We run and maintain handling and inspection lines in vehicle plants under long contracts, and we pay for the repairs.
We need a six-axis industrial robot arm on its own pedestal. It carries a 3D camera round large parts, or handles the parts when the camera is off.

1. Volume is 1,500 a year. It is a middle-priced machine; ease of repair counts as much as price.
2. It carries 150 kg at the tool flange with the wrist centre 3.20 m from the upright axis.
3. It turns at least 150° each way about the upright axis. The three main axes reach 80°/s and the wrist axes 100°/s.
4. With the camera on, the wrist tilts at least 110° each way and the flange turns at least 300° each way.
5. It returns to a taught point within 0.2 mm.
6. The flange follows ISO 9409-1-160 with M12 holes. The camera head comes off it to make way for tools.
7. We supply the camera: 310 × 98 × 90 mm over its end caps, 2.6 kg, four M6 holes at 108 × 50 mm. It needs Ethernet with power, and clean air from our 6 bar, 10 mm hose.
8. The robot's foot stands 600 mm above a concrete floor, to suit our lines. Pedestal and base stay within 1.4 × 1.3 m. Our floors take M20 anchors.
9. Robot and pedestal together weigh at most 2.0 t.
10. Our cabinet holds six 400 V drives and the 24 V supply. One power cable and one signal cable run to the robot.
11. Every axis holds when power fails. One person at the robot can free any single axis.
12. Any motor can be changed where the robot stands, without parting the arm.
13. It works indoors at 5 to 45 °C, in dust and oil mist.
14. The maker is a machine builder with machining and welding shops. Simple tooling pays at this volume; an automatic assembly line doesn't. Heavy units are joined by hand at a crane.

**Design reasoning**

**Holding 150 kg at 3.2 m**

The reach sets the skeleton. I put axis 2 320 mm forward of axis 1 and 780 mm above the foot, make the lower arm 1,280 mm long, and carry the forearm 200 mm above axis 3 with 1,592.5 mm to the wrist centre. The lower arm leans forward to 85°, so the reach is 320 + 1,280 cos 5° + √(1,592.5² + 200²) = 3,200 mm.

The flange is 200 mm further out. At full stretch it lies 3.08 m from axis 2, so the payload alone asks 150 × 9.81 × 3.08 = 4.5 kNm there. With the links I estimate 12.8 kNm. The cycloidal reducer I can fit is rated at 7.0 kNm, so the drive can't carry this by itself. A bigger reducer and motor would burn power just to hold still. A gas spring is compact, but it loses pressure, and this buyer pays for the refills. I choose two nested steel springs in a housing behind the shoulder.

They pull on a 185 mm crank that points straight at the housing's pivot when the arm is upright, so leaning either way draws the rod out. Together they give 92 N/mm. At 85° they are squeezed from 720 to 277 mm: 443 × 92 = 41 kN on a 182 mm lever, or 7.4 kNm. Over the whole travel at most about 5.9 kNm is left for the drive. Motor 2 gives 35 Nm × 203 × 0.85 = 6.0 kNm. On these estimates that is just enough, with almost nothing over; the links' true weight must confirm it.

Axis 3 could be driven from the shoulder through a parallelogram, which keeps its motor low. But the linkage locks when its bars line up, and I want 250° of travel. So motor and reducer sit at the elbow. The payload asks 150 × 9.81 × 1.805 = 2.7 kNm, and wrist and tube bring it to about 4.5 kNm against 5.0 rated.

Axis 1 carries no weight in torque, only inertia: about 3,600 kg m² at full reach. Its peak of 11.4 kNm gives 3.2 rad/s², so 100°/s takes about 0.55 s. If control fails, a 36 mm steel pin under the frame meets a lug on the base at 275 mm radius. The drive's peak puts 41 kN on it. It bends at about 115 kN and is then replaced. A hit at 100°/s brings ½ × 3,600 × 1.745² = 5.5 kJ, which would bend it by 48 mm even with the drive off; whether it then still catches the lug has to be worked out.

**Iron links and a wrist with its own motors**

The large links are ductile iron, cast and then milled. At 1,500 a year the patterns pay, and one casting joins hubs, bearing seats and lugs that a weldment would assemble from many pieces. Aluminium of the same section would sag more than twice as far under the payload. The lower arm is a cored box with walls of about 10 mm; the harness climbs inside it. The forearm is a tube and an extension, 184 mm across with 9 mm walls. At the spindle's flange, payload and wrist give about 3.7 kNm, over a section modulus of 206 cm³: 18 MPa. Stiffness sets this size, not strength.

For the wrist I weigh long shafts through the tube against motors at its end. Motors 5 and 6 weigh 16 kg together and cost axis 2 about 0.42 kNm. Nested shafts would fill the tube that I need for cables, so the motors go out to the wrist.

Axes 4 and 5 use hobbed, hardened spur gears at 59.2:1 and 128.4:1. Their lay shafts run in sleeves bored 0.3 mm off centre. Turning a pair before pressing it in closes the play to about 1 arcmin, or 0.06 mm at the flange from axis 5. The payload asks axis 5 for 150 × 9.81 × 0.2 = 294 Nm, against 1,200 rated. Axis 6 has a compact 121:1 reducer rated at 600 Nm.

The gear covers are aluminium on iron. On axis 4 the two dowels lie 373 mm apart, so 30 K of warming shifts them by 12 × 10⁻⁶ × 373 × 30 = 0.13 mm. One dowel therefore sits in a round hole and the other in an 8 × 9 mm slot that points at it.

**Lines to a camera that turns**

Axis 1 has a hollow reducer with its motor beside it, because a motor on the axis would force every cable outside. The harness rises through a sleeve of 104 mm bore and twists 170° each way over about half a metre. That is 340° a metre, so the cables must be rated for 360°. The air takes the same way up to a regulator on the frame, with a 5 µm filter ahead of it in the same housing: a plain regulator would pass the plant's dust and water on to the camera.

Power and signal lines run inside the lower arm and the forearm tube, with open loops past axes 2 and 3. The camera head's Ethernet and air run outside from the elbow in a conduit, with slack for axes 4 and 5. For axis 6 slack alone is poor: a full turn each way would wind the line round the head and into the camera's path. I buy a rotary feed-through and set it between tool plate and camera post. A bent steel arm keeps its outer half from turning.

**A stand under eight bolts**

The base is held by eight M24 screws in four pairs on an 800 mm circle. A single column would leave those pairs on long overhangs of plate. Four tube legs put a leg under each pair, and the screw ends come down inside the tube. For an emergency stop at full reach I take 30 kNm of overturning. Across the diagonal that is 30 / 0.85 = 35 kN a leg, plus its share of the weight: 40 kN on 3,294 mm² of tube, or 12 MPa.

**Building and mending it**

The upper arm, wrist and balancer are built aside. Then the frame, base, lower arm, upper arm, wrist and balancer join at the crane, and the harness is drawn through open hubs whose slotted covers go on over it. Each motor sits on a pilot with four screws. A pair of reamed seats on every axis takes a gauge to find zero again after a motor or reducer has been off.

**What holds and what doesn't**

- Reach: met, 3,200 mm.
- Payload: 150 kg at that reach, with its centre at the flange face, is to be tested. Axis 2 needs an estimated 5.9 kNm of its 6.0, so heavier castings, weaker springs or a motor that gives less at 45 °C would use up the margin. If weighing and measuring them shows that, motor 2 must be stronger, up to the reducer's 7.0 kNm. A tool whose mass lies further out must work at shorter reach.
- Travel and speed: met, except that speed under full load isn't shown. Axis 1 turns ±170°; the slowest main axis makes 90°/s and the slowest wrist axis 120°/s. Lifting the full payload near full reach at that speed asks up to 5.9 × 1.57 / 0.85 = 10.9 kW of motor 2 and 4.5 × 1.57 / 0.85 = 8.3 kW of motor 3, which are rated at 5.5 kW each, so it suits short moves only. How short has to be worked out from the motors' torque curves and heating, and is to be tested.
- Flange turn with camera: met, ±360°.
- Tilt with camera: missed on one side. The bare wrist tilts ±130°, but with the camera hanging toward the fork the controller must stop at 80°. The post must hold the camera further ahead of the flange; how far has to be worked out, and axis 5 carries more for it.
- Repeatability of 0.2 mm: to be tested.
- Flange: met. The head takes up the whole flange face, so it comes off for any tool.
- Camera: met but for oil in the air. Its holes fit, its Ethernet carries power, and filtered air reaches it. Fine oil mist passes a 5 µm filter, so a coalescing filter must follow unless the plant's air is free of oil, which I ask the buyer. The line through the feed-through would stop at the junction box on the camera post, so a 6 mm hose leads on from the box to the camera. The filter's bowl hangs 12 mm above the frame's deck; for a new element the board cover must be drawn forward.
- Height and footprint: met, 600 mm and about 1.2 × 1.1 m with the hood and hose loop.
- Anchors: sixteen 22 mm holes take M20. The emergency stop lifts a leg with 35 − 4 = 31 kN, or about 8 kN an anchor on average and more on the outermost, as the leg stands off their middle; whether the floor holds that must be worked out from the buyer's concrete.
- Mass: met by estimate, 1.62 t; heavy castings could bring it near 1.8 t. To be weighed.
- Cabinet: met for the robot itself, with one power and one signal inlet. The camera's Ethernet has an inlet of its own and needs a 48 V source besides the cabinet's 24 V. I supply an injector with the robot, for the cabinet's rail, that makes it from the 24 V. At 90% efficiency it draws up to 48 × 0.6 / (24 × 0.9) = 1.3 A, which the 24 V supply must have to spare. I ask the buyer: may this line stay as a third cable?
- Holding: each motor has a brake; to be tested under load.
- Release: met while the cabinet's 24 V is on, missed when it is off. Six guarded buttons on the frame free the axes one by one. To free a trapped person in a power cut, they need a 24 V battery on the frame. Its charging, its seat and the way to keep it from feeding the cabinet's line have to be worked out. The model that follows has neither this battery nor the post that holds the camera further ahead; both must be in before its release.
- Motor change: met for motors 1 to 5 once covers or guards are off, the gear oil is drained where needed and the link is propped, since the brake leaves with the motor. A prop won't stop the balancer lifting an unloaded arm that leans, so for motor 2 the lower arm must stand upright with the forearm level. The springs then have no lever, and wrist and tube press on the prop with 4.5 − 2.7 = 1.8 kNm. To be tested for motor 6: axis 5 is first tilted clear of the fork, but the motor's plugs are joined before the hollow trunnion goes on and must then be freed through its 48 mm bore.
- Dust, oil mist and temperature: oil rooms, motors, boards and wrist are sealed, while the base and the lower arm are only covered; to be tested.
- Price: not costed.

Three weak spots remain. The outside conduit wears sooner if a program winds axis 4 near its end in every cycle; a bending test must set when to change it. The balancer's springs still press with about 22 kN when the unit is off the robot, so it may be opened only under a press. Common socket screws would let anyone open it, so the eight in its rear plate have a pin in the socket, and their special key stays with that press. A yellow sign screwed to the plate warns of the springs. And a full hit on the axis-1 stop puts about 19 kN sideways on each leg; the foot plates need a test for that.

design.py (build123d, millimetres) builds the pieces and their assembly, and ends with product, the parts list, where each made piece names the folder of its shop programs. Its other words: bodies: what moves as one, the first standing still; joins: how the copies of a body hold; joints: a tree, each at 0 in the pose drawn; loops: pins that close a linkage; couples: gears, screws, belts and cables; springs: their two ends; order: each copy with the way it comes from, and how far; show: about six seconds of the product at work; stands: false if it is held, hung or bolted down; mounted: what a wall, door or bench holds; yearly: how many are made in a year; spec: the ratings, loads, sizes and flows of such a product; drives: what moves each axis; tools: tool points with their payload; unit: two parts of one bought reducer or screw; harnesses: wires and cables with their ends, holds and runs, cut to length. Part 1 of 5:

FILE: design.py
"""Six-axis industrial robot arm, 150 kg at 3.20 m, on a welded pedestal, carrying a 3D camera."""

import functools
import math
from collections import namedtuple

from build123d import *

# Each link is drawn with x forward, y to the robot's left and z up.
# Outlines are rings of corner circles (u, v, radius); profiles are points (radius, height) or (radius, height, fillet).

X, Y, Z, ZERO = Vector(1, 0, 0), Vector(0, 1, 0), Vector(0, 0, 1), Vector(0, 0, 0)


def spot(origin, way, across=None):
    """The place at origin whose z points along way, and whose x points across."""
    way = Vector(way)
    if across is None:
        across = Z if abs(way.X) > 0.9 else X if abs(way.Y) > 0.9 else Y.cross(way)
    return Plane(origin, across, way).location


def ring(centre, way, circle, angles):
    """Points on a bolt circle: at the given angles, or so many evenly spaced, half a step off the first axis."""
    angles = [(k + 0.5) * 360 / angles for k in range(angles)] if isinstance(angles, int) else angles
    return [(spot(centre, way) * Rot(0, 0, a) * Pos(circle / 2, 0, 0)).position for a in angles]


def moved(points, by):
    return [Vector(p) + by for p in points]


def point(frame, *p):
    return (frame * Pos(Vector(*p))).position


def heading(frame, way):
    return point(frame, way) - frame.position


# ---------------------------------------------------------------- axes
PEDESTAL_HIGH = 600
SHOULDER = Vector(320, 0, 780)  # axis 2 from the middle of the foot
LOWER_ARM = 1280
ELBOW_RISE = 200
FOREARM = 1592.5
FLANGE_OUT = 200
FOOT_TURN = 126  # how the foot stands on the floor
POSE = {1: 54, 2: -47, 3: 45, 4: 0, 5: 0, 6: 0}
RANGE = {1: (-170, 170), 2: (-65, 85), 3: (-180, 70), 4: (-300, 300), 5: (-130, 130), 6: (-360, 360)}
TOP_HUB = Z * LOWER_ARM  # axis 3 in the lower arm
ELBOW = -Z * ELBOW_RISE  # axis 3 in the arm housing

FOOT = Pos(0, 0, PEDESTAL_HIGH) * Rot(0, 0, FOOT_TURN)
FRAME = FOOT * Rot(0, 0, POSE[1])
LOWER = FRAME * Pos(SHOULDER) * Rot(0, POSE[2], 0)
UPPER = LOWER * Pos(TOP_HUB) * Rot(0, POSE[3], 0) * Pos(-ELBOW)
TUBE = UPPER * Rot(POSE[4], 0, 0)
WRIST = TUBE * Pos(FOREARM, 0, 0)
TILT = WRIST * Rot(0, POSE[5], 0)
TOOL = TILT * Rot(POSE[6], 0, 0) * Pos(FLANGE_OUT, 0, 0)

# ---------------------------------------------------------------- shop sizes
STOCK = 3  # on machined faces of iron castings
DIE_STOCK = 2  # on those of aluminium castings
DRAFT = 1.5
SLIP = 0.04  # off a spigot's diameter
PILOT_PLAY = 0.15  # off the large pilots of reducers and tubes
TIGHT = 0.04  # on a pressed shaft's diameter
SHRINK = 0.09  # on the seat of the roll gear, which goes on at 150 C: 34 MPa, 4,200 Nm without the key
SNUG = 0.02  # interference of small bearing rings
PINION_FIT = 0.03  # interference of a pinion's shank in its motor's shaft
SHIM = 0.5  # picked in steps of 0.05 to preload a pair of taper bearings, or to take up the end play of axis 5
PITCH = {3: 0.5, 4: 0.7, 5: 0.8, 6: 1, 8: 1.25, 10: 1.5, 12: 1.75, 16: 2, 24: 3}
CLEAR = {3: 3.4, 4: 4.5, 5: 5.5, 6: 6.6, 8: 9, 10: 11, 12: 13.5, 16: 17.5}
HEAD = {3: 5.5, 4: 7, 5: 8.5, 6: 10, 8: 13, 10: 16, 12: 18, 16: 24}  # ISO 4762
HEX_KEY = {3: 2.5, 4: 3, 5: 4, 6: 5, 8: 6, 10: 8, 12: 10, 16: 14}
THIN, SHEET, PLATE, SLAB = 1.9, 3.04, 12.7, 25.4
GASKET = 1.5
RIB = 7  # at the crest of a rib in an aluminium cover
DOWEL_SLOT = (8, 9, 13)  # wide, long, deep: takes the second dowel of a gear cover

# ---------------------------------------------------------------- bought drive units, insides
Motor = namedtuple("Motor", "side long pilot circle screw shaft out socket kg")  # socket: the bore for a pressed pinion; 0 on a keyed shaft
MAIN_MOTOR = Motor(174, 225, 114.3, 200, 12, 35, 79, 0, 26)
ROLL_MOTOR = Motor(142, 260, 110, 165, 10, 40, 80, 15, 17)
TILT_MOTOR = Motor(130, 180, 80, 145, 8, 30, 22, 14, 10)
DISC_MOTOR = Motor(100, 175, 80, 115, 8, 19, 40, 0, 6)
MOTOR_LID = 45
PINION_IN = 28  # how far a pinion's shank goes into its motor
SHAFT_STEP = 8  # the shoulder of a keyed motor shaft

Reducer = namedtuple("Reducer", "pilot back flange thick nose carrier face circle count screw out_circle out_angles out_screw bore ratio kg")
CRANK_ANGLE = 12  # the balancer's crank lies this far under the rearward line
REDUCER_1 = Reducer(400, 35, 476, 30, 80, 320, 90, 440, 18, 12, 260, 12, 16, 124, 36, 88)
REDUCER_2 = Reducer(352, 95, 396, 35, 62, 300, 70, 374, 18, 12, 260, tuple(CRANK_ANGLE + 120 * g + 16 * k for g in range(3) for k in range(-2, 3)), 16, 57, 203, 96)
REDUCER_3 = Reducer(284, 55, 326, 30, 67, 240, 75, 305, 16, 12, 205, 12, 16, 57, 193, 55)
REDUCER_6 = Reducer(146, 22, 182, 18, 42, 124, 50, 164, 12, 8, 76, 8, 10, 32, 121, 9)
PILOT_LONG, BEARING_RIM = 20, 8  # the main bearings lie between shoulders of the case
RECESS = 5  # how deep a carrier sits in its link

Gear = namedtuple("Gear", "module teeth shift start end")  # the teeth run from start to end along the piece
BACKLASH = 0.03  # off each tooth, in modules
MESH_PLAY = 0.015  # to which eccentric sleeves close the slow meshes: 1 arcmin in all on axes 4 and 5; the grinding of the flanks is left out
ECCENTRIC, ECCENTRIC_SEAT = 0.3, 55  # offset and outside of those sleeves
CENTRE_GEAR, PINION_1 = Gear(2.5, 148, 0, 0, 30), Gear(2.5, 28, 0, 46, 80)
ROLL_GEAR, ROLL_SHAFT, ROLL_WHEEL, PINION_4 = Gear(2.5, 90, -0.3, 36, 83), Gear(2.5, 14, 0.3, 1.5, 52), Gear(1.25, 129, -0.3, 58, 78), Gear(1.25, 14, 0.3, 82, 106)
TILT_GEAR, SLOW_SHAFT, SLOW_WHEEL = Gear(4, 44, -0.3, 45, 85), Gear(4, 14, 0.3, 1.5, 43), Gear(2, 84, -0.3, 44, 68)
FAST_SHAFT, FAST_WHEEL, PINION_5 = Gear(2, 15, 0.3, 42, 68), Gear(1, 124, 0, 5, 23), Gear(1, 17, 0, 24, 46)
ROLL_SPAN, TILT_SPAN = 82, 69  # between a pinion shaft's bearings
WHEEL_KEY, SLOW_KEY, TUBE_KEY = (8, 7, 25, 4), (12, 8, 22, 5), (28, 16, 56, 10)  # DIN 6885 A: wide, high, long, depth in the shaft
Seat = namedtuple("Seat", "start end bore tight key")  # where a wheel is pressed onto its pinion shaft
ROLL_SEAT, SLOW_SEAT, FAST_SEAT = Seat(52, ROLL_SPAN, 24, TIGHT, WHEEL_KEY), Seat(43, TILT_SPAN, 40, 0.065, SLOW_KEY), Seat(0, 42, 24, TIGHT, WHEEL_KEY)
HUB_WALL = 7

Taper = namedtuple("Taper", "bore outside wide cone cup")
SHAFT_BEARING = Taper(20, 47, 15.25, 14, 12)  # 30204
REAR_BEARING = Taper(110, 150, 25, 25, 20)  # 32922
FRONT_BEARING = Taper(150, 210, 38, 38, 30)  # 32930
Roller = namedtuple("Roller", "bore outside wide track lip rib")  # track: the inner raceway; lip: the bore of the outer ring's ribs; rib: their width
TILT_BEARING = Roller(90, 125, 22, 99, 113, 4)  # NJ 2918: its straight rollers put no thrust on the fork's cheeks
EAR_BEARING = (40, 90, 33)  # 22308
SLEEVE_SEAL, FRONT_SEAL, REAR_SEAL, TILT_SEAL, EAR_SEAL = (120, 150, 12), (180, 210, 15), (80, 100, 10), (90, 110, 12), (50, 68, 8)
END_CAP = (90, 10)  # keeps the oil from the tilt gear's screw holes
BIG_PLUG, SMALL_PLUG = (20, 1.5, 25, 4, 14), (10, 1, 14, 3, 8)  # DIN 908: thread, pitch, collar, its height, thread's length


def pressed(d):
    """The diameter that is pressed into a bearing's seat or bore of d."""
    return d + max(SNUG, round(d / 2500, 2))


def apart(a, b):
    return a.module * (a.teeth + b.teeth) / 2


def set_apart(a, b):
    """The centre distance of a mesh that is closed to MESH_PLAY."""
    return round(apart(a, b) - (2 * BACKLASH * a.module - MESH_PLAY) / (2 * math.tan(math.radians(20))), 2)


def meshing(centre, tooth, gear, mate_centre, mate, axis):
    """Which way a tooth of mate points, when one of gear points along tooth."""
    line = mate_centre - centre
    line = (line - axis * line.dot(axis)).normalized()
    lag = math.degrees(math.atan2(tooth.cross(line).dot(axis), tooth.dot(line)))
    return (-line).rotate(Axis(ZERO, axis), (180 + lag * gear.teeth) / mate.teeth)


# ---------------------------------------------------------------- cable clips
TRUNK_CLIP, ARM_CLIP, WRIST_CLIP, LOOP_CLIP, HOSE_CLIP = 29, 30, 18, 8, 19
NUT_4, NUT_6, WELD_NUT, BUTTON_NUT = (4, 7, 3.2), (6, 10, 5.2), (6, 11, 5), (16, 19, 3)  # thread, across flats, high
AIR_NUT, AIR_INLET_OUT, AIR_INLET_IN = (16, 19, 5), 14, 22  # of the bulkhead connector; how far it stands out and in
GROMMET, HUB_SLOT = (32, 40), 34  # bore, hole; the slot lets a hub cover go on over the finished harness
CLIP_BAND, CLIP_WIDE, CLIP_REACH = 2.3, 15, 10
BRACKET_PATH, BRACKET_WIDE = [(0, 0), (75, 0), (75, 32)], 60
BRACKET_HOLES, BRACKET_TAP = [Vector(12, y, SHEET) for y in (-18, 18)], Vector(75, 21, 21)

# ---------------------------------------------------------------- zero seats
# Each axis has a reamed hole on both of its links. At zero a gauge pin passes through the pair (axes 1 to 3), or a two-pin gauge drops into it (4 to 6).
GAUGE_PIN, GAUGE_DEEP = 8, 8
ZERO_1, ZERO_2, ZERO_3, ZERO_5 = X * -322, Vector(38, 0, 238), Vector(-52, 0, -196), Vector(-10, 101, 116)  # from each axis
ZERO_4, ZERO_6 = 12, 108  # from the faces of the arm housing and the spindle; from the wrist centre, for axes 5 and 6

# ---------------------------------------------------------------- pedestal
TOP_PLATE = [(330, 350, 160), (-440, 350, 160), (-440, -350, 160), (330, -350, 160)]
TOP_WINDOW = (560, 380)
LEG_AT, LEG_PIPE, LEG_WALL = 300, 171.45, 6.35
LEG_LONG = PEDESTAL_HIGH - SLAB - PLATE
FIN = [(0, 0), (135, 0), (95, 200), (95, LEG_LONG - 150), (125, LEG_LONG), (0, LEG_LONG)]
GUSSET = [(0, 0), (60, 0), (60, 15), (12, 190), (0, 190)]
SOLE_AT, SOLE_SIDE, ANCHOR_AT, ANCHOR_HOLE = 262, 380, 150, 22

# ---------------------------------------------------------------- base
BASE_TOP, BASE_CEILING, SKIRT_FOOT, PAD_HIGH = 200, 160, 12, 45
BASE_SKIN = [(0, SKIRT_FOOT), (364, SKIRT_FOOT), (352, 140, 18), (200, 160, 12), (190, BASE_TOP + STOCK), (0, BASE_TOP + STOCK)]
BASE_ROOM = [(0, -30), (355, -30), (341, 130, 12), (185, 148), (165, BASE_CEILING - STOCK), (56, BASE_CEILING - STOCK), (56, 189), (100, 189), (104, 240), (0, 240)]
BASE_PAD = [(350, 315, 45), (215, 340, 20), (215, 215, 20), (375, 215, 20)]
BASE_RIB, BASE_RIBS = [(185, 150), (338, 132), (338, 150), (240, 190), (185, 192)], 24
BASE_BOLTS = ring(ZERO, Z, 800, [90 * k + a for k in range(4) for a in (37.5, 52.5)])
GUIDED_BOLTS, GUIDE_SLEEVE = [BASE_BOLTS[0], BASE_BOLTS[4]], (25, 35, 16)
SLEEVE_SUNK = 5
BOX_REAR, BOX_HALF, BOX_TOP, LID_AT = -500, 190, 178, 212
PLATE_SCREWS = [Vector(BOX_REAR, y, z) for y in (-174, 174) for z in (35, 95, 155)]
POWER_INLET, SIGNAL_INLET = Vector(BOX_REAR - SHEET, -20, 75), Vector(BOX_REAR - SHEET, 100, 75)
POWER_HOLES, SIGNAL_HOLES = [Vector(u, v, 0) for u in (-16, 16) for v in (-65, 65)], [Vector(u, v, 0) for u in (-14, 14) for v in (-14, 14)]
CAMERA_INLET, AIR_INLET = (Vector(BOX_REAR - SHEET, y, 128) for y in (40, 120))
EARTH_AT, EARTH_BAR, EARTH_PITCH, EARTH_HOLES = Vector(-400, -122, 80), (84, 10, 8), 8, [X * -36, X * 36]  # on bare iron
BOTTOM_SCREWS = [Vector(x, s * y, SKIRT_FOOT) for x, y in ((-470, 174), (335, 100)) for s in (-1, 1)]
LID_SCREWS = [Vector(-480, y, LID_AT) for y in (-130, 0, 130)]
HOOD_LID = [(-462, 290), (-675, 290), (-702, 263), (-702, -263), (-675, -290), (-462, -290)]
HOOD_PATH, HOOD_HIGH, HOOD_START = [(0, 0), (160, 0), (190, 30), (190, 228)], 172, (-510, 288)
HOOD_PANEL = 202  # butt-welded to the wall
SLEEVE_SCREWS = ring(Z * BASE_CEILING, Z, 142, 4)
SLEEVE = [(56, -6), (80, -6), (80, 0), (59.95, 0), (59.95, 243), (58.5, 246), (54, 246), (52, 242), (52, -2)]
SLEEVE_O_RING, SLEEVE_GROOVES, SLEEVE_GROOVE = 115, (9, 19), 4.15  # bore, heights, width; they close the foot of the axis-1 oil room
DRAIN_1, DRAIN_ACCESS = Vector(94, 0, BASE_CEILING), 40  # at the lowest point of that room
STOP_RADIUS, STOP_PIN, STOP_PIN_LONG, STOP_SOCKET, STOP_LUG_TOP = 275, 36, 175, 85, 240  # the pin bends at 115 kN, before its socket or the lug yields

# ---------------------------------------------------------------- frame
RING_FOOT, DECK_FOOT, GEAR_CEILING, DECK_TOP, DECK_PAD = 285, 368, 380, 398, 405
FRAME_RING = [(0, RING_FOOT - STOCK), (240, RING_FOOT - STOCK), (243, 350, 20), (258, DECK_FOOT + 4), (0, DECK_FOOT + 4)]
GEAR_ROOM = [(0, 250), (197, 250), (196, 325), (222, 335, 6), (222, GEAR_CEILING, 12), (63, GEAR_CEILING), (63, 440), (0, 440)]
DECK = [(265, 175, 40), (70, 225, 45), (-205, 185, 85), (-265, -410, 25), (-125, -410, 25), (235, -185, 40)]
KEEL, KEEL_FOOT = [(-270, -414, 14), (-126, -414, 14), (-112, -185, 14), (-220, -50, 26)], 305  # a box of ribs under the balancer's cradle
KEEL_POCKET, REAR_KEEL = [(-236, -384, 20), (-158, -384, 20), (-156, -226, 24), (-200, -186, 28)], [(-278, 24, 13), (-228, 24, 13)]
LEG_BLEND = (66, 282, -62, 60)  # where the cheek's leg runs into the deck
MOTOR_1_ANGLE = 140
MOTOR_1 = ring(Z * 420, Z, 2 * apart(CENTRE_GEAR, PINION_1), [MOTOR_1_ANGLE])[0]
CENTRE_GEAR_AT, HUB_SPIGOT, HUB_CIRCLE = 342, 136, 160
CHEEK_FACE, MOTOR_2 = -40, SHOULDER + Y * 130
CHEEK = [(0, CHEEK_FACE - STOCK), (222, CHEEK_FACE - STOCK), (219, 35, 90), (168, 172, 9), (150, 172, 5), (147, 133), (0, 133)]
CHEEK_ROOM = [(0, -80), (173, -80), (173, 0), (203, 8, 5), (200, 42, 40), (175, 108, 14), (53, 108), (53, 200), (0, 200)]
CHEEK_LEG = [(455, 700, 30), (130, 760, 30), (120, 395, 20), (295, 415, 40)]
LEG_ROOM = [(350, 548, 15), (129, 600, 15), (129, 420, 15), (290, 428, 23)]
LEG_POCKET = [(418, 655, 10), (362, 628, 10), (358, 535, 7)]
BOARD_BOX = [(320, 510, 18), (292, 635, 20), (175, 635, 20), (102, 595, 20), (102, 428, 20), (315, 428, 20)]
BOX_FACE, BOX_FLOOR, BOX_RIM = 215, 104, 17  # a wall as thick as the rim parts the recess from the oil of axis 2
COVER_SCREWS = [Vector(x, BOX_FACE, z) for x, z in ((329, 510), (298, 643), (172, 646), (92, 598), (94, 420), (322, 420))]
BOX_ENTRY, ENTRY_GROMMET = Vector(82, 165, 478), (23, 56)
STANDOFF, BOARD_THICK = 10, 1.6
MEASURING_BOARD, MEASURING_AT = (120, 76), Vector(222, BOX_FLOOR + STANDOFF, 566)
BRAKE_BOARD, BRAKE_AT = (110, 56), Vector(246, BOX_FLOOR + STANDOFF, 466)
BOARD_INSET = 5
BATTERY_AT, BATTERY_HOLES = Vector(146, BOX_FLOOR, 455), [Vector(u, 0, 0) for u in (-32, 32)]
REGULATOR_AT, REGULATOR_HOLES = Vector(168, BOX_FACE + GASKET + SHEET, 490), [Vector(-28, v, 0) for v in (-20, 20)]
COVER_PORT = Vector(172, BOX_FACE + GASKET + SHEET, 605)
BUTTONS = [Vector(276 - 28 * column, COVER_PORT.Y, z) for z in (620, 592) for column in range(3)]  # release brakes 1 to 6
BUTTON_BACK, BUTTON_GUARD = 20, 9
GUARD_AT, GUARD_PATH, GUARD_WIDE = Vector(-8, 228, DECK_PAD), [(0, 0), (36, 0), (36, 322), (-115, 322)], 140
GUARD_HOLES, GUARD_PORT = [Vector(13, v, THIN) for v in (-50, 50)], Vector(36, -18, 232)
LIFTING_LUG = [(385, 1005, 26), (300, 1000, 26), (280, 960, 26), (420, 950, 26)]
STOP_BOSS, STOP_SCREW = Vector(STOP_RADIUS, 0, 290), Vector(STOP_RADIUS + 40, 0, 335)
OIL_1 = [Vector(-20, -165, DECK_PAD)]
MOTOR_2_BOSS = (30, 38)  # across, and from the motor's face: they keep its screw holes out of the oil
FILL_2, DRAIN_2 = MOTOR_2 + Z * 120, Vector(337, 160, 588)  # the drain lies level with the floor of the oil room
GUTTER, GUTTER_END = [(DRAIN_2.X, DRAIN_2.Z + 30, 12), (DRAIN_2.X, DRAIN_2.Z + 1, 12)], 112  # leads the oil to it
LEG_CLIP, DECK_CLIP, BASE_CLIP = Vector(97, 10, 462), Vector(215, -195, DECK_PAD), Vector(-290, 25, 80)  # clip screws
MAST_AT, MAST_PATH = Vector(97, 35, 575), [(0, 0), (40, 0), (40, 108)]  # holds the harness over axis 1
MAST_TAP = Vector(MAST_PATH[1][0] - SHEET, 0, 69)

# ---------------------------------------------------------------- balancer, inside
PIVOT, CRANK = Vector(-349, -194, 638), 185
EAR_PIN = Vector(-CRANK * math.cos(math.radians(CRANK_ANGLE)), PIVOT.Y, -CRANK * math.sin(math.radians(CRANK_ANGLE)))
CRADLE = [(PIVOT.X, PIVOT.Z, 58), (-268, 395, 22), (-135, 395, 22)]
CRADLE_RIBS, CRADLE_RIB_TOP = [(-282, -254), (-152, -122)], 448  # tie its two sides together
CRADLE_IN, CRADLE_OUT, TRUNNION_FACE = 196, 237, 192
TRUNNION_BUSH, ROD_BUSH = (50, 55, 20), (60, 65, 40)
CAN_REAR, CAN_NOSE, SPRING_SEAT = -165, 385, 340
CAN_SKIN = [(0, CAN_REAR - 2), (194, CAN_REAR - 2), (196, -122, 10), (172, -108, 10), (172, 355, 32), (108, 360, 6), (104, CAN_NOSE + STOCK), (0, CAN_NOSE + STOCK)]
CAN_ROOM = [(0, -230), (161, -230), (161, SPRING_SEAT, 5), (82, SPRING_SEAT), (78, 350), (46, 350), (46, 450), (0, 450)]
CAN_EYE = Vector(190, 0, 112)
REAR_SCREWS, GUIDE_SCREWS, PISTON_SCREWS, EAR_SCREWS = ring(ZERO, Z, 356, 8), ring(ZERO, Z, 140, 6), ring(ZERO, Z, 36, 4), ring(ZERO, Z, 106, 4)
TRUNNION_CIRCLE, EAR_SHAFT_CIRCLE = 74, 66
PRESS_PORT, PORT_COVER, PORT_SCREWS = 80, 150, ring(ZERO, Z, 120, 4)  # the service press is screwed on here and pushes the piston
SIGN, SIGN_SCREWS = (95, 145, -45, 45, 5), [Vector(120, y, 0) for y in (-38, 38)]  # warns of the springs behind the rear plate
PISTON = [(0, -25), (60, -25), (155, -10), (155, 5), (95, 5), (95, 22), (92, 25), (31, 25), (30, 24), (30, 0), (0, 0)]
GUIDE = [(33.5, -107), (42, -107), (42, -42), (49, -35), (50 - SLIP / 2, -34), (50 - SLIP / 2, 0), (85, 0), (85, 17), (84, 18), (33.5, 18), (32.5, 17), (32.5, -106)]
ROD_LONG, EAR_NECK, EAR_THREAD, EAR_HALF, EAR_EYE, FORK_HALF = 555, 80, (36, 2, 45), 26.5, 62, 38
EAR_PAD, EAR_FLOAT = EAR_PIN + Y * FORK_HALF, 0.1  # bearing and spacer lie between this spot face and the step of the ear shaft
SPRING_FREE, OUTER_SPRING, INNER_SPRING = 720, (30, 312, 6.6), (24, 242, 8.3)  # wire, outside, working coils


def pin_from_pivot(angle):
    return point(Pos(SHOULDER) * Rot(0, angle, 0), EAR_PIN) - PIVOT


REACH = pin_from_pivot(POSE[2]).length
ROD_WAY = pin_from_pivot(POSE[2]).normalized()
CAN = FRAME * spot(PIVOT, ROD_WAY, ROD_WAY.cross(Y))
EAR = CAN * Pos(0, 0, REACH)
ROD_END = REACH - EAR_NECK - ROD_LONG
SPRING_FOOT = ROD_END + PISTON[3][1]
SPRING_FITTED = SPRING_SEAT - SPRING_FOOT

# ---------------------------------------------------------------- lower arm
ARM_PARTING, ARM_WALL = -240, 10
ARM_ROWS = [  # along the arm, rear edge, front edge, left face, right face, how far the rear wall slopes in
    (40, -185, 226, -130, -298, 45), (195, -132, 238, -130, -298, 60), (350, -98, 226, -130, -298, 72), (520, -109, 204, -130, -298, 72), (700, -124, 180, -130, -300, 68),
    (850, -137, 158, -132, -308, 64), (1000, -149, 143, -174, -326, 40), (1130, -156, 139, -181, -333, 28), (1260, -150, 140, -181, -333, 28)]
LOW_SEAT, LOW_WALL, LOW_SIDE, LOW_COVER = -105, -138, -310, 175
TOP_SEAT, TOP_WALL, TOP_SIDE, TOP_COVER = -200, -233, -345, 148
LOW_HUB = [(0, -120), (100, -120), (106, LOW_SEAT), (226, LOW_SEAT, 8), (229, -48, 3), (240, -48, 3), (246, ARM_PARTING), (244, -308, 22), (184, -308), (180, LOW_SIDE - STOCK), (0, LOW_SIDE - STOCK)]
LOW_ROOM = [(0, -132), (98, -132), (108, LOW_WALL - 2), (152, LOW_WALL - 2), (170, -122), (231, -122, 12), (233, -296, 14), (156, -296), (156, -380), (0, -380)]
HIGH_HUB = [(0, -214), (72, -214), (78, TOP_SEAT), (149, TOP_SEAT, 4), (151, -176, 3), (166, -176, 3), (169, ARM_PARTING), (166, -343, 14), (151, -343), (150, TOP_SIDE - STOCK), (0, TOP_SIDE - STOCK)]
HIGH_ROOM = [(0, -226), (72, -226), (82, TOP_WALL - 2), (124, TOP_WALL - 2), (136, -218), (156, -218, 8), (155, -331, 8), (129, -331), (129, -410), (0, -410)]
ARM_WINDOWS, ARM_WINDOW, WINDOW_LEAN = [(30, 592), (8, 834)], (98, 74), -6
ARM_BOSSES = [Vector(x, -126, z) for x, z in ((98, 520), (-40, 672))]
ARM_PAD = Vector(170, -215, 745)
Damper = namedtuple("Damper", "angle radius level half across long")  # a pair of rubber buffers on the two sides of a block
DAMPER_2, DAMPER_3 = Damper(16, 274, -68, 50, 40, 30), Damper(190, 205, -152, 55, 30, 20)
DAMPER_WALL, LUG_THICK, LUG_GUSSET, LUG_BLEND = 24, 52, 110, 8  # the gusset ties a stop lug to its drum, under the path of the damper
OVERRUN = 2  # degrees between the end of a range and its damper

# ---------------------------------------------------------------- arm housing and axis 4
HOUSING_FRONT, HOUSING_SIDE, CASE_FRONT, CASE_FLOOR, CASE_JOINT, CASE_REAR = 225, -130, -160, -180, -238, -300
HOUSING_ROWS = [(-170, 112, -104, 156, 45), (95, 112, -104, 156, 45), (135, 116, -108, 132, 80), (165, 120, -118, 122, 112)]  # x, half width, bottom, top, corner
HOUSING_NOSE = [(0, 140), (118, 140), (130, 158, 10), (130, HOUSING_FRONT + STOCK), (0, HOUSING_FRONT + STOCK)]
HOUSING_BORE = [(0, -200), (71, -200), (71, -128), (68, -128), (68, 130), (96, 150), (96, 171), (101, 171), (101, 290), (0, 290)]
ELBOW_DRUM = [(0, HOUSING_SIDE - STOCK), (172, HOUSING_SIDE - STOCK), (170, -82, 25), (140, -27, 8), (0, -27)]
ELBOW_ROOM = [(0, -190), (139, -190), (139, -71), (84, -71), (76, -50), (53, -50), (53, 20), (0, 20)]
GEAR_CASE = [(232, 35, 58), (75, 98, 72), (-85, 85, 26), (0, 0, 130), (-85, -85, 26), (118, -50, 100), (232, -88, 58)]
CASE_SCREWS = [Vector(CASE_JOINT, y, z) for y, z in ((275, 55), (170, 118), (55, 154), (-94, 94), (-94, -94), (45, -124), (215, -134), (279, -45))]
CASE_DOWELS = [Vector(CASE_JOINT, y, z) for y, z in ((-15, 128), (262, -122))]
MOTOR_3, MOTOR_4 = ELBOW - Y * 30, Vector(CASE_FRONT, 205, -22)
MOTOR_4_BOSS = (20, 35)  # across, and from the motor's face: they keep its screw holes out of the oil
_near, _far, _span = set_apart(ROLL_GEAR, ROLL_SHAFT), apart(ROLL_WHEEL, PINION_4), math.hypot(MOTOR_4.Y, MOTOR_4.Z)
_swing = math.atan2(MOTOR_4.Z, MOTOR_4.Y) - math.acos((_near**2 + _span**2 - _far**2) / (2 * _near * _span))
ROLL_SHAFT_AT = Vector(-186, _near * math.cos(_swing), _near * math.sin(_swing))
ROLL_OFFSET = X.cross(ROLL_SHAFT_AT).normalized() * ECCENTRIC  # of the sleeves' seats, square to the line of centres
CASE_RIBS, CASE_RIB_CREST = (2, 34, 90, 127, 192, 225, 270, 305), -272  # degrees round the lay shaft's boss in the cover, to its walls and screw bosses
FRONT_CUP, REAR_CUP, NUT_FACE, NUT_THREAD = 168, -125, -218, (90, 2, -238, -221)
SPINDLE_SHIM = 2  # picked to preload the spindle's bearings when the nut has drawn the gear against its shoulder
ROLL_GEAR_AT, ROLL_GEAR_BORE = REAR_CUP - REAR_BEARING.wide - SPINDLE_SHIM, 100
OIL_3 = moved([Vector(110, 0, 20), Vector(-25, 0, -114)], MOTOR_3)
OIL_4 = [Vector(CASE_REAR, y, z) for y, z in ((175, 70), (215, -100))]
ELBOW_CLIP, TAIL_CLIP = Vector(HOUSING_FRONT, -158, -76), Vector(-215, 190, -168)
CAP_SKIN, CAP_WALL, CAP_BRIM = (104, 96, 36), 3, 118  # radius, height, edge radius
CAP_SCREWS = ring(ZERO, Z, 222, [0, 125, 235])
JOINT_1, JOINT_2, JOINT_3 = 252, 652, 1050  # the forearm's flange joints
TUBE_RADIUS, TUBE_WALL, TUBE_FLANGE, TUBE_SPIGOT, FLANGE_THICK = 92, 9, 117, 184, 22
TUBE_SCREWS, EXTENSION_CLIP = ring(ZERO, Z, 210, 12), Vector(-TUBE_FLANGE, 0, 25)
TUBE_DOWEL = Y * -105  # clocks each flange joint
BULKHEAD, BULKHEAD_PORT = 4, Vector(0, -54, -1.8)  # the centring ring's web shuts the wrist off from the tube
FLANK_CLIP, FLANK_RISE = Vector(0, TUBE_FLANGE, JOINT_3 - JOINT_2 - FLANGE_THICK / 2), 60  # aims the camera's line over the gear cover

# ---------------------------------------------------------------- wrist
WRIST_REAR, WRIST_SIDE, WRIST_HALF, FORK_GAP, FORK_BOSS = JOINT_3 - FOREARM, 115, 116, 94, 79
WRIST_ROWS = [(-522, 222, 220, 108), (-490, 236, 226, 76), (-450, 236, 230, 48), (-400, 236, 232, 28), (-350, 236, 232, 17), (-300, 236, 232, 14)]  # x, wide, high, corner
WRIST_THROAT = [(140, -130), (140, 130), (-220, 130), (-220, 85), (-192, 55), (-192, -55), (-220, -85), (-220, -130)]
WRIST_ROOM = [(-213, 47, 11), (-250, 85, 19), (-340, 84, 20), (-462, 45, 20), (-462, -45, 20), (-340, -84, 20), (-250, -85, 19), (-213, -47, 11)]
WRIST_WINDOW = [(-223, 52, 19), (-335, 55, 19), (-455, 28, 19), (-455, -28, 19), (-335, -55, 19), (-223, -52, 19)]
WRIST_COVER = [(0, 0, 110), (-290, 58, 50), (-455, 35, 42), (-455, -35, 42), (-290, -58, 50)]
WRIST_RIM = [(x, s * z) for x, z in ((-99, 96), (-290, 96), (-452, 65)) for s in (-1, 1)]
CABLE_COVER_SCREWS, GEAR_COVER_SCREWS, GEAR_COVER_DOWELS = WRIST_RIM + [(-135, -34), (-135, 34)], WRIST_RIM + [(103, 0)], [(-58, 98), (-195, -97)]
CABLE_COVER_TOP, CABLE_COVER_SEAT, GEAR_COVER_TOP, GEAR_COVER_SEAT = 166, 135, -208, -153
GEAR_COVER_BOSS, TILT_OFFSET = -WRIST_SIDE - TILT_SPAN - 2, Z * ECCENTRIC
SLOW_SHAFT_AT = Vector(-set_apart(TILT_GEAR, SLOW_SHAFT), -WRIST_SIDE, 0)
FAST_SHAFT_AT = SLOW_SHAFT_AT - X * set_apart(SLOW_WHEEL, FAST_SHAFT)
GEAR_RIBS, GEAR_RIB_CREST = (-24, 0, 24), GEAR_COVER_BOSS - 1  # across the gear cover, from the middle of each lay shaft's boss
MOTOR_5 = Vector(FAST_SHAFT_AT.X - apart(FAST_WHEEL, PINION_5), -FORK_GAP, 0)
OIL_5 = [Vector(x, GEAR_COVER_TOP, z) for x, z in ((-20, -60), (-340, 55))]
NECK_CLIP, FORK_CLIP = Vector(-450, 45, -19), Vector(-178, WRIST_SIDE, 14)
TILT_SIDE, TILT_HALF, TILT_REAR, TILT_FRONT, TILT_NOSE, TRUNNION_FOOT = 76, 66, -60, 120, 91, 72
MOTOR_6, OIL_6 = X * 80, Vector(88, 0, 86)
TAIL_SCREWS = [Vector(TILT_REAR, y, z) for y in (-65, 65) for z in (-40, 40)]
TILT_GEAR_SCREWS, TILT_GEAR_WEB, TILT_DOWEL = ring(ZERO, Z, 68, 10), 58, X * 18  # ten M12 at 72 kN hold 3,600 Nm by friction; the dowel only clocks
TILT_TRUNNION_SCREWS, TRUNNION_LONG = ring(ZERO, Z, 70, range(0, 360, 60)), WRIST_SIDE + SHIM - TRUNNION_FOOT + 5
(TRUNNION_CLIP,) = ring(Z * TRUNNION_LONG, Z, 80, [-30])  # ahead of axis 5, so that the loop hardly changes its length
TILT_SPIGOT = [(TILT_BEARING.bore / 2 - 1, 0), ((TILT_BEARING.bore - SLIP) / 2, 1), ((TILT_BEARING.bore - SLIP) / 2, 5)]
DISC_LONG, DISC_WEB = 34, 16
FLANGE_HOLES, FLANGE_DOWEL = ring(ZERO, Z, 160, range(30, 360, 30)), Vector(80, 0, 0)  # ISO 9409-1-160-11-M12

# ---------------------------------------------------------------- camera head
TOOL_PLATE, TOOL_SCREWS = 12, ring(ZERO, Z, 160, [60, 120, 240, 300])
POST, POST_WALL, POST_TOP, POST_FOOT = 63.5, 5, 55, -246
POST_AT = TOOL_PLATE + POST / 2
SADDLE_PATH, SADDLE_LONG = [(0, 0), (50, 0), (50, 98), (0, 98)], 140
CAMERA, CAMERA_HOLES = (310, 90, 82), [Vector(u, v, 0) for u in (-54, 54) for v in (-25, 25)]
JUNCTION, JUNCTION_AT, JUNCTION_HOLES = (150, 100, 60), -38, [Vector(u, 0, 0) for u in (-83, 83)]
JUNCTION_CLIP = Vector(62, -JUNCTION[1] / 2, 14)
TOOL_SPIGOT = 5

# ---------------------------------------------------------------- swivel, which takes the camera's line and its air across axis 6
# Its sizes run from the flange's face; across it, x points up and y to the robot's right.
SWIVEL, SWIVEL_CORE, SWIVEL_SPIGOT = 110, 56, 20
SWIVEL_FOOT, SWIVEL_FACE = TOOL_PLATE - 3, TOOL_PLATE + POST - POST_WALL  # in the tool plate's recess; inside the post's front wall
STATOR_REAR, STATOR_FRONT, STATOR_LUG = 14, 47, (26, 34)  # the lug passes over the heads of the tool screws
SWIVEL_SCREWS, LUG_SCREWS = ring(ZERO, Z, 40, 4), [Vector(u, 65, STATOR_LUG[1]) for u in (-8, 8)]
STATOR_PORTS, ROTOR_PORTS = [Vector(u, 52, 37) for u in (-27, -45)], [Vector(POST_TOP + 1, v, 59) for v in (-10, 10)]  # Ethernet, air
POST_WEB, POST_NOTCH = 25, -180  # the post is cut back to this depth, down to this level, to pass the swivel and its arm
# The arm keeps the stator from turning. It leads the lines between the gear cover and the camera's sweep to axis 5, where it swings on a shoulder screw.
SWIVEL_ARM_THICK, SWIVEL_ARM_WIDE, SWIVEL_ARM_SIDE, SWIVEL_ARM_KNEE, SWIVEL_ARM_SLOPE = 4.76, 32, 220, 112, 30
SWIVEL_ARM_AT = Vector(FLANGE_OUT + STATOR_LUG[1] + SWIVEL_ARM_THICK, -SWIVEL / 2 - 1, 0)
SWIVEL_ARM_EYE = Vector(SWIVEL_ARM_SIDE + SWIVEL_ARM_AT.Y, 0, SWIVEL_ARM_AT.X)
SWIVEL_ARM_TAP = SWIVEL_ARM_EYE + Z * 24
SWIVEL_ARM_PATH = [(0, 0), (SWIVEL_ARM_KNEE + SWIVEL_ARM_AT.Y, 0), (SWIVEL_ARM_EYE.X, (SWIVEL_ARM_SIDE - SWIVEL_ARM_KNEE) * math.tan(math.radians(SWIVEL_ARM_SLOPE))), (SWIVEL_ARM_EYE.X, SWIVEL_ARM_TAP.Z + 13)]
SWIVEL_STOP, SWIVEL_STOP_AT = (10, 16, 8, 13), Y * (GEAR_COVER_TOP + 1)  # ISO 7379: shoulder, its length, thread, its length
SWIVEL_STOP_BOSS = SWIVEL_STOP_AT + Y * 24  # keeps its hole out of the oil


# ================================================================ shapes and features
SIDES = {"x": (Plane.YZ, X), "y": (Plane.XZ, Y), "z": (Plane.XY, Z)}
FEATURES = []  # the machined features, in the order in which they are cut


def outline(corners, inset=0.0):
    """The face that a band stretched round the corner circles encloses; they run anticlockwise."""
    circles = [(Vector(u, v), r - inset) for u, v, r in corners]
    normals = []
    for (a, ra), (b, rb) in zip(circles, circles[1:] + circles[:1]):
        normals.append(math.atan2((b - a).Y, (b - a).X) - math.acos((ra - rb) / (b - a).length))
    edges = []
    for k, (centre, r) in enumerate(circles):
        after, r_after = circles[(k + 1) % len(circles)]
        sweep = (normals[k] - normals[k - 1]) % math.tau
        ways = [Vector(math.cos(t), math.sin(t)) for t in (normals[k] - sweep, normals[k] - sweep / 2, normals[k])]
        edges += [Edge.make_three_point_arc(*(centre + w * r for w in ways)), Edge.make_line(centre + ways[2] * r, after + ways[2] * r_after)]
    return Face(Wire(edges))


def oblong(u0, u1, v0, v1, r):
    return [(u1 - r, v1 - r, r), (u0 + r, v1 - r, r), (u0 + r, v0 + r, r), (u1 - r, v0 + r, r)]


def section(axis, level, corners, inset=0.0):
    plane, way = SIDES[axis]
    return Pos(way * level) * plane.location * outline(corners, inset)


def pad(axis, corners, start, end, draft=DRAFT, edge=0, inset=0.0):
    """An outline drawn along an axis from start to end, with draft and a rounded far edge."""
    way = SIDES[axis][1] * math.copysign(1, end - start)
    with BuildPart() as body:
        if draft:
            loft([section(axis, start, corners, inset), section(axis, end, corners, inset + abs(end - start) * math.tan(math.radians(draft)))], ruled=True)
        else:
            extrude(section(axis, start, corners, inset), abs(end - start), dir=way)
        if edge:
            fillet(body.faces().sort_by(Axis(ZERO, way))[-1].edges(), edge)
    return body.part


def polygon(profile):
    with BuildSketch() as shape:
        Polygon(*[p[:2] for p in profile], align=None)
        for p in profile:
            if len(p) > 2:
                fillet(shape.vertices().sort_by_distance((*p[:2], 0))[0], p[2])
    return shape.sketch


def spun(profile, origin=ZERO, way=Z):
    """A profile revolved about the line through origin along way."""
    face = Plane.XZ * polygon(profile)
    with BuildPart() as body:
        revolve(face, Axis.Z)
    return spot(origin, way) * body.part


def hoop(bore, outside, start, end):
    return [(bore / 2, start), (outside / 2, start), (outside / 2, end), (bore / 2, end)]


def boss(top, way, across, long, draft=3):
    """A round boss whose top lies at top; it widens toward its root."""
    return spun([(0, -long), (across / 2 + long * math.tan(math.radians(draft)), -long), (across / 2, 0), (0, 0)], top, way)


def wall_bosses(axis, corners, points, across, start, end):
    """Screw bosses inside a cover, each run into the nearest wall."""
    rim, found = outline(corners).outer_wire(), []
    for p in points:
        centre = Vector(*tuple(SIDES[axis][0].to_local_coords(p))[:2])
        foot = centre + (rim.closest_points(centre)[0] - centre).normalized() * across
        found.append(pad(axis, [(centre.X, centre.Y, across / 2), (foot.X, foot.Y, across / 2 + 2)], start, end, -DRAFT))
    return found


def cover_rib(axis, ends, crest, floor):
    """A rib inside a cover between two points; it widens toward the floor."""
    return pad(axis, [(*tuple(SIDES[axis][0].to_local_coords(p))[:2], RIB / 2) for p in ends], crest, floor, -3)


def turned(profile):
    FEATURES.append(dict(kind="profile", profile=profile))
    add(spun(profile))


def remove(kind, points, way, tool, across=None, **sizes):
    FEATURES.append(dict(kind=kind, points=[Vector(p) for p in points], way=Vector(way), across=across, **sizes))
    add([spot(p, way, across) * tool for p in points], mode=Mode.SUBTRACT)


def drill_end(d, depth, angle=140):
    return [(d / 2, -depth), (0, -depth - d / 2 / math.tan(math.radians(angle / 2)))]


def drilled(points, way, d, depth):
    remove("drill", points, way, spun([(0, 0.5), (d / 2, 0.5), *drill_end(d, depth)]), d=d, depth=depth)


def cleared(points, way, screw, thick):
    drilled(points, way, CLEAR[screw], thick + 1)


def tapped(points, way, d, depth, pitch=None, runout=3):
    pitch = pitch or PITCH[d]
    core, deep = round(d - pitch + 0.01, 1), depth + runout * pitch
    remove("tap", points, way, spun([(0, 0.5), (d / 2, 0.5), (d / 2, -depth), (core / 2, -depth), *drill_end(core, deep)]), d=core, depth=deep, thread=d, pitch=pitch, long=depth)


def reamed(points, way, d, depth):
    core, deep = d - (0.2 if d < 13 else 0.5), depth + 2
    remove("ream", points, way, spun([(0, 0.5), (d / 2, 0.5), (d / 2, -depth), (core / 2, -depth), *drill_end(core, deep, 118 if d > 25 else 140)]), d=core, depth=deep, size=d, long=depth)


def sunk(points, way, d, high=STOCK + 1):
    """A spot face or counterbore whose floor lies at each point."""
    remove("sink", points, way, spun(hoop(0, d, 0, high)), d=d, high=high)

def faced(centre, way, d, inner=0, high=STOCK):
    """A round face; within inner the casting has no metal to take."""
    remove("face", [centre], way, spun(hoop(0, d, 0, high + 1)), d=d, inner=inner, high=high)


def flat(centres, way, across, long, wide, high=STOCK, corner=32):
    """A face of long (in the direction across) by wide."""
    remove("flat", centres, way, pad("z", oblong(-long / 2, long / 2, -wide / 2, wide / 2, corner), 0, high + 1, 0), across, long=long, wide=wide, high=high, corner=corner)


def notched(foot, way, across, long, wide, high):
    """The side of a tube, cut away from foot to its end, which lies long away in the direction across."""
    remove("notch", [foot], way, Pos(0, -wide / 2 - 1, 0) * Solid.make_box(long + 1, wide + 2, high + 1), across, long=long, wide=wide, high=high)


def bored(mouth, way, d, depth, cored=0, lead=1.0):
    """A seat with a lead-in, opened from the cored diameter."""
    rim = [(d / 2 + lead + 0.5, 0.5), (d / 2, -lead)] if lead else [(d / 2, 0.5)]
    remove("bore", [mouth], way, spun([(0, 0.5), *rim, (d / 2, -depth), (0, -depth)]), d=d, depth=depth, inner=cored, lead=lead)


def pierced(points, way, d, thick):
    remove("pierce", points, way, spun(hoop(0, d, -thick - 0.5, 0.5)), d=d)


def oil_ports(points, way, plug, wall):
    tapped(points, way, plug[0], wall + 3 * plug[1], plug[1])


def pin_seat(at, way, depth=GAUGE_DEEP):
    remove("seat", [at], way, spun([(0, 0.5), (GAUGE_PIN / 2, 0.5), *drill_end(GAUGE_PIN, depth)]), d=GAUGE_PIN - 0.2, depth=depth, size=GAUGE_PIN)


def dowel_seats(slot, hole, way):
    """A reamed hole that places a cover, and a slot, pointing at that hole, that only clocks it."""
    wide, long, deep = DOWEL_SLOT
    reamed([hole], way, wide, deep)
    drilled([slot], way, wide - 0.2, deep + 2)
    remove("slot", [slot], way, pad("z", [(s * (long - wide) / 2, 0, wide / 2) for s in (-1, 1)], 0.5, -deep, 0), (hole - slot).normalized(), wide=wide, long=long, depth=deep)


def key_shape(key, high):
    with BuildPart() as body:
        with BuildSketch():
            SlotOverall(key[2], key[0])
        extrude(amount=high)
    return body.part


def key_place(shaft, middle, key):
    """Where a key lies in a shaft that runs along z."""
    return spot((shaft / 2 - key[3], 0, middle), X, Z)


def keyseat(shaft, middle, key):
    remove("keyseat", [key_place(shaft, middle, key).position], X, key_shape(key, key[1]), Z, wide=key[0], long=key[2], high=key[3])


def keyway(bore, key, start, end):
    reach = bore / 2 + key[1] - key[3] + 0.3
    FEATURES.append(dict(kind="keyway", wide=key[0], reach=reach, start=start, end=end))
    with Locations((reach / 2, 0, (start + end) / 2)):
        Box(reach, key[0], end - start, mode=Mode.SUBTRACT)


def toothed(gear):
    """Cuts 20 degree involute teeth; one points along x."""
    FEATURES.append(dict(kind="teeth", gear=gear))
    m, angle = gear.module, math.radians(20)
    pitch = m * gear.teeth / 2
    base, tip, root = pitch * math.cos(angle), pitch + m * (1.05 + gear.shift), pitch - m * (1.25 - gear.shift)
    involute = lambda a: math.tan(a) - a
    half = lambda r: (math.pi * m / 2 + 2 * gear.shift * m * math.tan(angle) - BACKLASH * m) / (2 * pitch) + involute(angle) - involute(math.acos(min(1, base / r)))
    polar = lambda r, a: Vector(r * math.cos(a), r * math.sin(a), gear.start)
    blend = 0.4 * m if m > 3 else 0  # the hob's root fillet is drawn on the coarse teeth only
    low, step, edges = max(base, root + blend), math.tau / gear.teeth, []
    foot = half(low) + blend / root
    for k in range(gear.teeth):
        for side in (-1, 1):
            edges.append(Edge.make_three_point_arc(*(polar(r, k * step + side * half(r)) for r in (low, 0.55 * low + 0.45 * tip, tip))))
            flank = k * step + side * half(low)
            if low > root + blend:
                edges.append(Edge.make_line(polar(root + blend, flank), polar(low, flank)))
            if blend:
                edges.append(Edge.make_tangent_arc(polar(root + blend, flank), polar(0, flank) - polar(1, flank), polar(root, k * step + side * foot)))
        edges.append(Edge.make_line(polar(tip, k * step - half(tip)), polar(tip, k * step + half(tip))))
        edges.append(Edge.make_line(polar(root, k * step + foot), polar(root, (k + 1) * step - foot)))
    gaps = Face(Wire.make_circle(tip + 1, Plane.XY.offset(gear.start)), [Wire(edges)])
    extrude(gaps, gear.end - gear.start, dir=Z, mode=Mode.SUBTRACT)


def folded(path, thick, wide):
    """A strip whose outside follows path (x, z), always bending to the left, with an inside radius of one thickness."""
    FEATURES.append(dict(kind="fold", path=path, thick=thick, wide=wide))
    outer = [Vector(p) for p in path]
    lefts = [Z.cross((b - a).normalized()) for a, b in zip(outer, outer[1:])]
    inner = [p + (a + b) * (thick / (1 + a.dot(b))) for p, a, b in zip(outer, lefts[:1] + lefts, lefts + lefts[-1:])]
    bent = lambda line, r: [(p.X, p.Y, r) if 0 < k < len(line) - 1 else (p.X, p.Y) for k, p in enumerate(line)]
    extrude(Plane.XZ * polygon(bent(outer, 2 * thick) + bent(inner, thick)[::-1]), wide / 2, both=True)


def motor_screws(motor, centre, way):
    return ring(centre, way, motor.circle, 4)


def case_screws(reducer, centre, way):
    return ring(centre, way, reducer.circle, reducer.count)


def carrier_screws(reducer, centre, way):
    return ring(centre, way, reducer.out_circle, reducer.out_angles)


def board_holes(size):
    return [Vector(u * (size[0] / 2 - BOARD_INSET), v * (size[1] / 2 - BOARD_INSET), 0) for u in (-1, 1) for v in (-1, 1)]


def placed(place, points):
    return [point(place, p) for p in points]


def across_y(pairs, y):
    return [Vector(x, y, z) for x, z in pairs]


def damper_seats(damper, centre):
    return [Pos(centre) * Rot(0, damper.angle, 0) * spot((s * damper.half, damper.level, damper.radius), X * s) for s in (-1, 1)]


def bracket_place(centre, way, toward, clip):
    """A clip bracket on a face, set so that its clip lies round the line through centre."""
    return spot(centre, way, toward) * Pos(-BRACKET_TAP.X - WELD_NUT[2] - CLIP_BAND - clip / 2, clip / 2 + CLIP_REACH - BRACKET_TAP.Y, 0)


ON_BRACKET = spot(BRACKET_TAP + X * WELD_NUT[2], X, Y)
HUB_BRACKET = bracket_place(Z * SHEET, Z, X, ARM_CLIP)
TAIL_BRACKET = bracket_place(X * CASE_REAR, -X, Y, WRIST_CLIP)
GUARD_PLACE, MAST_PLACE = spot(GUARD_AT, Z, Y), spot(MAST_AT, -X, -Y)


# ================================================================ pedestal
def make_top_plate():
    with BuildPart() as part:
        extrude(outline(TOP_PLATE), SLAB)
        with BuildSketch():
            RectangleRounded(*TOP_WINDOW, 120)
        extrude(amount=SLAB, mode=Mode.SUBTRACT)
        sunk(moved(GUIDED_BOLTS, Z * (SLAB - SLEEVE_SUNK)), Z, GUIDE_SLEEVE[1], SLEEVE_SUNK)
        tapped(moved(BASE_BOLTS, Z * SLAB), Z, 24, SLAB + 7)
    return part.part


def make_sole_plate():
    with BuildPart() as part:
        with BuildSketch():
            RectangleRounded(SOLE_SIDE, SOLE_SIDE, 40)
            with GridLocations(2 * ANCHOR_AT, 2 * ANCHOR_AT, 2, 2):  # for floor anchors
                Circle(ANCHOR_HOLE / 2, mode=Mode.SUBTRACT)
        extrude(amount=PLATE)
    return part.part


def make_leg():
    with BuildPart() as part:
        add(spun(hoop(LEG_PIPE - 2 * LEG_WALL, LEG_PIPE, 0, LEG_LONG)))
    return part.part


def make_fin():
    with BuildPart() as part:
        extrude(polygon(FIN), PLATE)
    return part.part


def make_gusset():
    with BuildPart() as part:
        extrude(polygon(GUSSET), PLATE)
    return part.part


def make_guide_sleeve():
    bore, outside, long = GUIDE_SLEEVE
    r = outside / 2 - 0.1
    with BuildPart() as part:
        turned([(bore / 2, 0), (r - 1, 0), (r, 1), (r, long - 2), (r - 1, long), (bore / 2, long)])
    return part.part


# ================================================================ base
@functools.cache
def base_body():
    corner = pad("z", BASE_PAD, -STOCK, PAD_HIGH + 2, 3, 8)
    with BuildPart() as rib:
        extrude(Plane.XZ * polygon(BASE_RIB), 9, both=True)
        draft(rib.faces().filter_by(Axis.Y), Plane.XY.offset(150), 4)
    with BuildPart() as body:
        add(spun(BASE_SKIN))
        add([Rot(0, 0, turn) * p for p in (corner, corner.mirror(Plane.XZ)) for turn in (0, 180)])
        add([Rot(0, 0, (k + 0.5) * 360 / BASE_RIBS) * rib.part for k in range(-10, 10)])
        add(pad("z", oblong(BOX_REAR, -255, -BOX_HALF, BOX_HALF, 8), SKIRT_FOOT, BOX_TOP, 0, 5))  # connector box
        add(pad("z", oblong(-STOP_RADIUS - 70, -STOP_RADIUS + 28, -24, 24, 10), 145, STOP_LUG_TOP, edge=6))  # the stop pin meets this lug
        add([boss(p + Z * 2, Z, 26, 42) for p in LID_SCREWS])
    return body.part


@functools.cache
def base_room():
    with BuildPart() as room:
        add(spun(BASE_ROOM))
        add(pad("z", oblong(BOX_REAR + 22, -270, -BOX_HALF + 12, BOX_HALF - 12, 16), -30, BOX_TOP - 12, edge=8))
        add(pad("x", oblong(-160, 160, -30, 150, 15), BOX_REAR - 60, BOX_REAR + 40, 0))
        add([boss(p, -Z, 20, 160, 2) for p in BOTTOM_SCREWS], mode=Mode.SUBTRACT)
        add(boss(BASE_CLIP + Vector(0, -14, -2), -Z, 52, 100, 2), mode=Mode.SUBTRACT)
        add(Pos(EARTH_AT) * pad("z", oblong(-44, 44, -7, 7, 6), -2, 95, -DRAFT), mode=Mode.SUBTRACT)
    return room.part


def make_base():
    with BuildPart() as part:
        add(base_body())
        add(base_room(), mode=Mode.SUBTRACT)
        flat([(u * 295, v * 278, 0) for u in (-1, 1) for v in (-1, 1)], -Z, X, 230, 196)
        faced(Z * BASE_CEILING, -Z, 296, 108)
        bored(Z * BASE_CEILING, -Z, SLEEVE_SEAL[0], 31, 112)
        faced(Z * BASE_TOP, Z, 390, 196)
        bored(Z * BASE_TOP, Z, REDUCER_1.carrier, RECESS, 196)
        drilled(BASE_BOLTS, -Z, 30, PAD_HIGH + 3)
        sunk(moved(BASE_BOLTS, Z * PAD_HIGH), Z, 50)
        sunk(moved(GUIDED_BOLTS, Z * 12), -Z, GUIDE_SLEEVE[1], 13 + STOCK)
        cleared(carrier_screws(REDUCER_1, Z * BASE_CEILING, -Z), -Z, 16, 35)
        tapped(SLEEVE_SCREWS + BOTTOM_SCREWS, -Z, 6, 15)
        oil_ports([DRAIN_1], -Z, BIG_PLUG, 32)
        sunk([EARTH_AT], -Z, 92)
        tapped(moved(EARTH_HOLES, EARTH_AT), -Z, 5, 12)
        pin_seat(ZERO_1 + Z * STOP_LUG_TOP, Z)
        sunk([BASE_CLIP - Y * 13], -Z, 50)
        tapped([BASE_CLIP], -Z, 6, 14)
        tapped(PLATE_SCREWS, -X, 6, 15)
        sunk(LID_SCREWS, Z, 30)
        tapped(LID_SCREWS, Z, 8, 18)
    return part.part


def make_bottom_cover():
    with BuildPart() as part:
        extrude(outline([(325, 100, 25), (150, 160, 25), (-475, 165, 20), (-475, -165, 20), (150, -160, 25), (325, -100, 25)]), THIN)
        pierced([(p.X, p.Y, THIN) for p in BOTTOM_SCREWS], Z, 7, THIN)
        pierced([(DRAIN_1.X, DRAIN_1.Y, THIN)], Z, DRAIN_ACCESS, THIN)
    return part.part


PLATE_PLACE = spot(X * BOX_REAR, -X)


def make_connector_plate():
    power, signal, camera, air = placed(PLATE_PLACE.inverse(), [POWER_INLET, SIGNAL_INLET, CAMERA_INLET, AIR_INLET])
    with BuildPart() as part:
        extrude(outline(oblong(SKIRT_FOOT, 172, -185, 185, 8)), SHEET)
        add(pad("z", oblong(power.X - 18, power.X + 18, power.Y - 56, power.Y + 56, 3), 0, SHEET, 0), mode=Mode.SUBTRACT)  # size 24 B heavy-duty cut-out
        pierced([signal], Z, 24, SHEET)
        pierced([air], Z, AIR_NUT[0] + 0.5, SHEET)
        pierced(moved(placed(PLATE_PLACE.inverse(), PLATE_SCREWS), Z * SHEET), Z, 7, SHEET)
        pierced(moved(POWER_HOLES, power) + moved(SIGNAL_HOLES, signal), Z, CLEAR[4], SHEET)
        tapped([camera], Z, 16, 7, 1.5)
    return part.part


def make_hood_lid():
    with BuildPart() as part:
        extrude(polygon([(*p, 10) for p in HOOD_LID]), SHEET)
        pierced([(p.X, p.Y, SHEET) for p in LID_SCREWS], Z, CLEAR[8], SHEET)
    return part.part


def make_hood_wall():
    with BuildPart() as part:
        folded(HOOD_PATH, SHEET, HOOD_HIGH)
    return part.part


def make_hood_panel():
    with BuildPart() as part:
        with BuildSketch():
            Rectangle(HOOD_HIGH, HOOD_PANEL)
        extrude(amount=SHEET)
    return part.part


def make_cable_sleeve():
    with BuildPart() as part:
        turned(SLEEVE)
        add([spun(hoop(SLEEVE_O_RING, SLEEVE_SEAL[1], z - SLEEVE_GROOVE / 2, z + SLEEVE_GROOVE / 2)) for z in SLEEVE_GROOVES], mode=Mode.SUBTRACT)
        cleared(moved(SLEEVE_SCREWS, -Z * (BASE_CEILING + 6)), -Z, 6, 6)
    return part.part


# ================================================================ frame
def stop_lug(damper, turn, side, root, low, high):
    """The lug that a damper meets when its block has turned so far: a head in the damper's plane on a root that widens toward the drum."""
    near = side * (damper.half + damper.long)
    u0, u1 = sorted((near, near + side * LUG_THICK))
    head = oblong(u0, u1, damper.radius - 21, damper.radius + 6, 5)
    web = head[:2] + oblong(*sorted((near - side * LUG_GUSSET, near + side * LUG_THICK)), root, damper.radius + 6, 5)[2:]
    with BuildPart() as lug:
        add(pad("y", web, low, high, 0, 4))
        add(pad("y", head, low, damper.level - 14, 0))
        add(pad("y", head, low, low - LUG_BLEND, 45, inset=-LUG_BLEND) & pad("y", web, low, low - LUG_BLEND, 0))
    return Rot(0, turn, 0) * lug.part
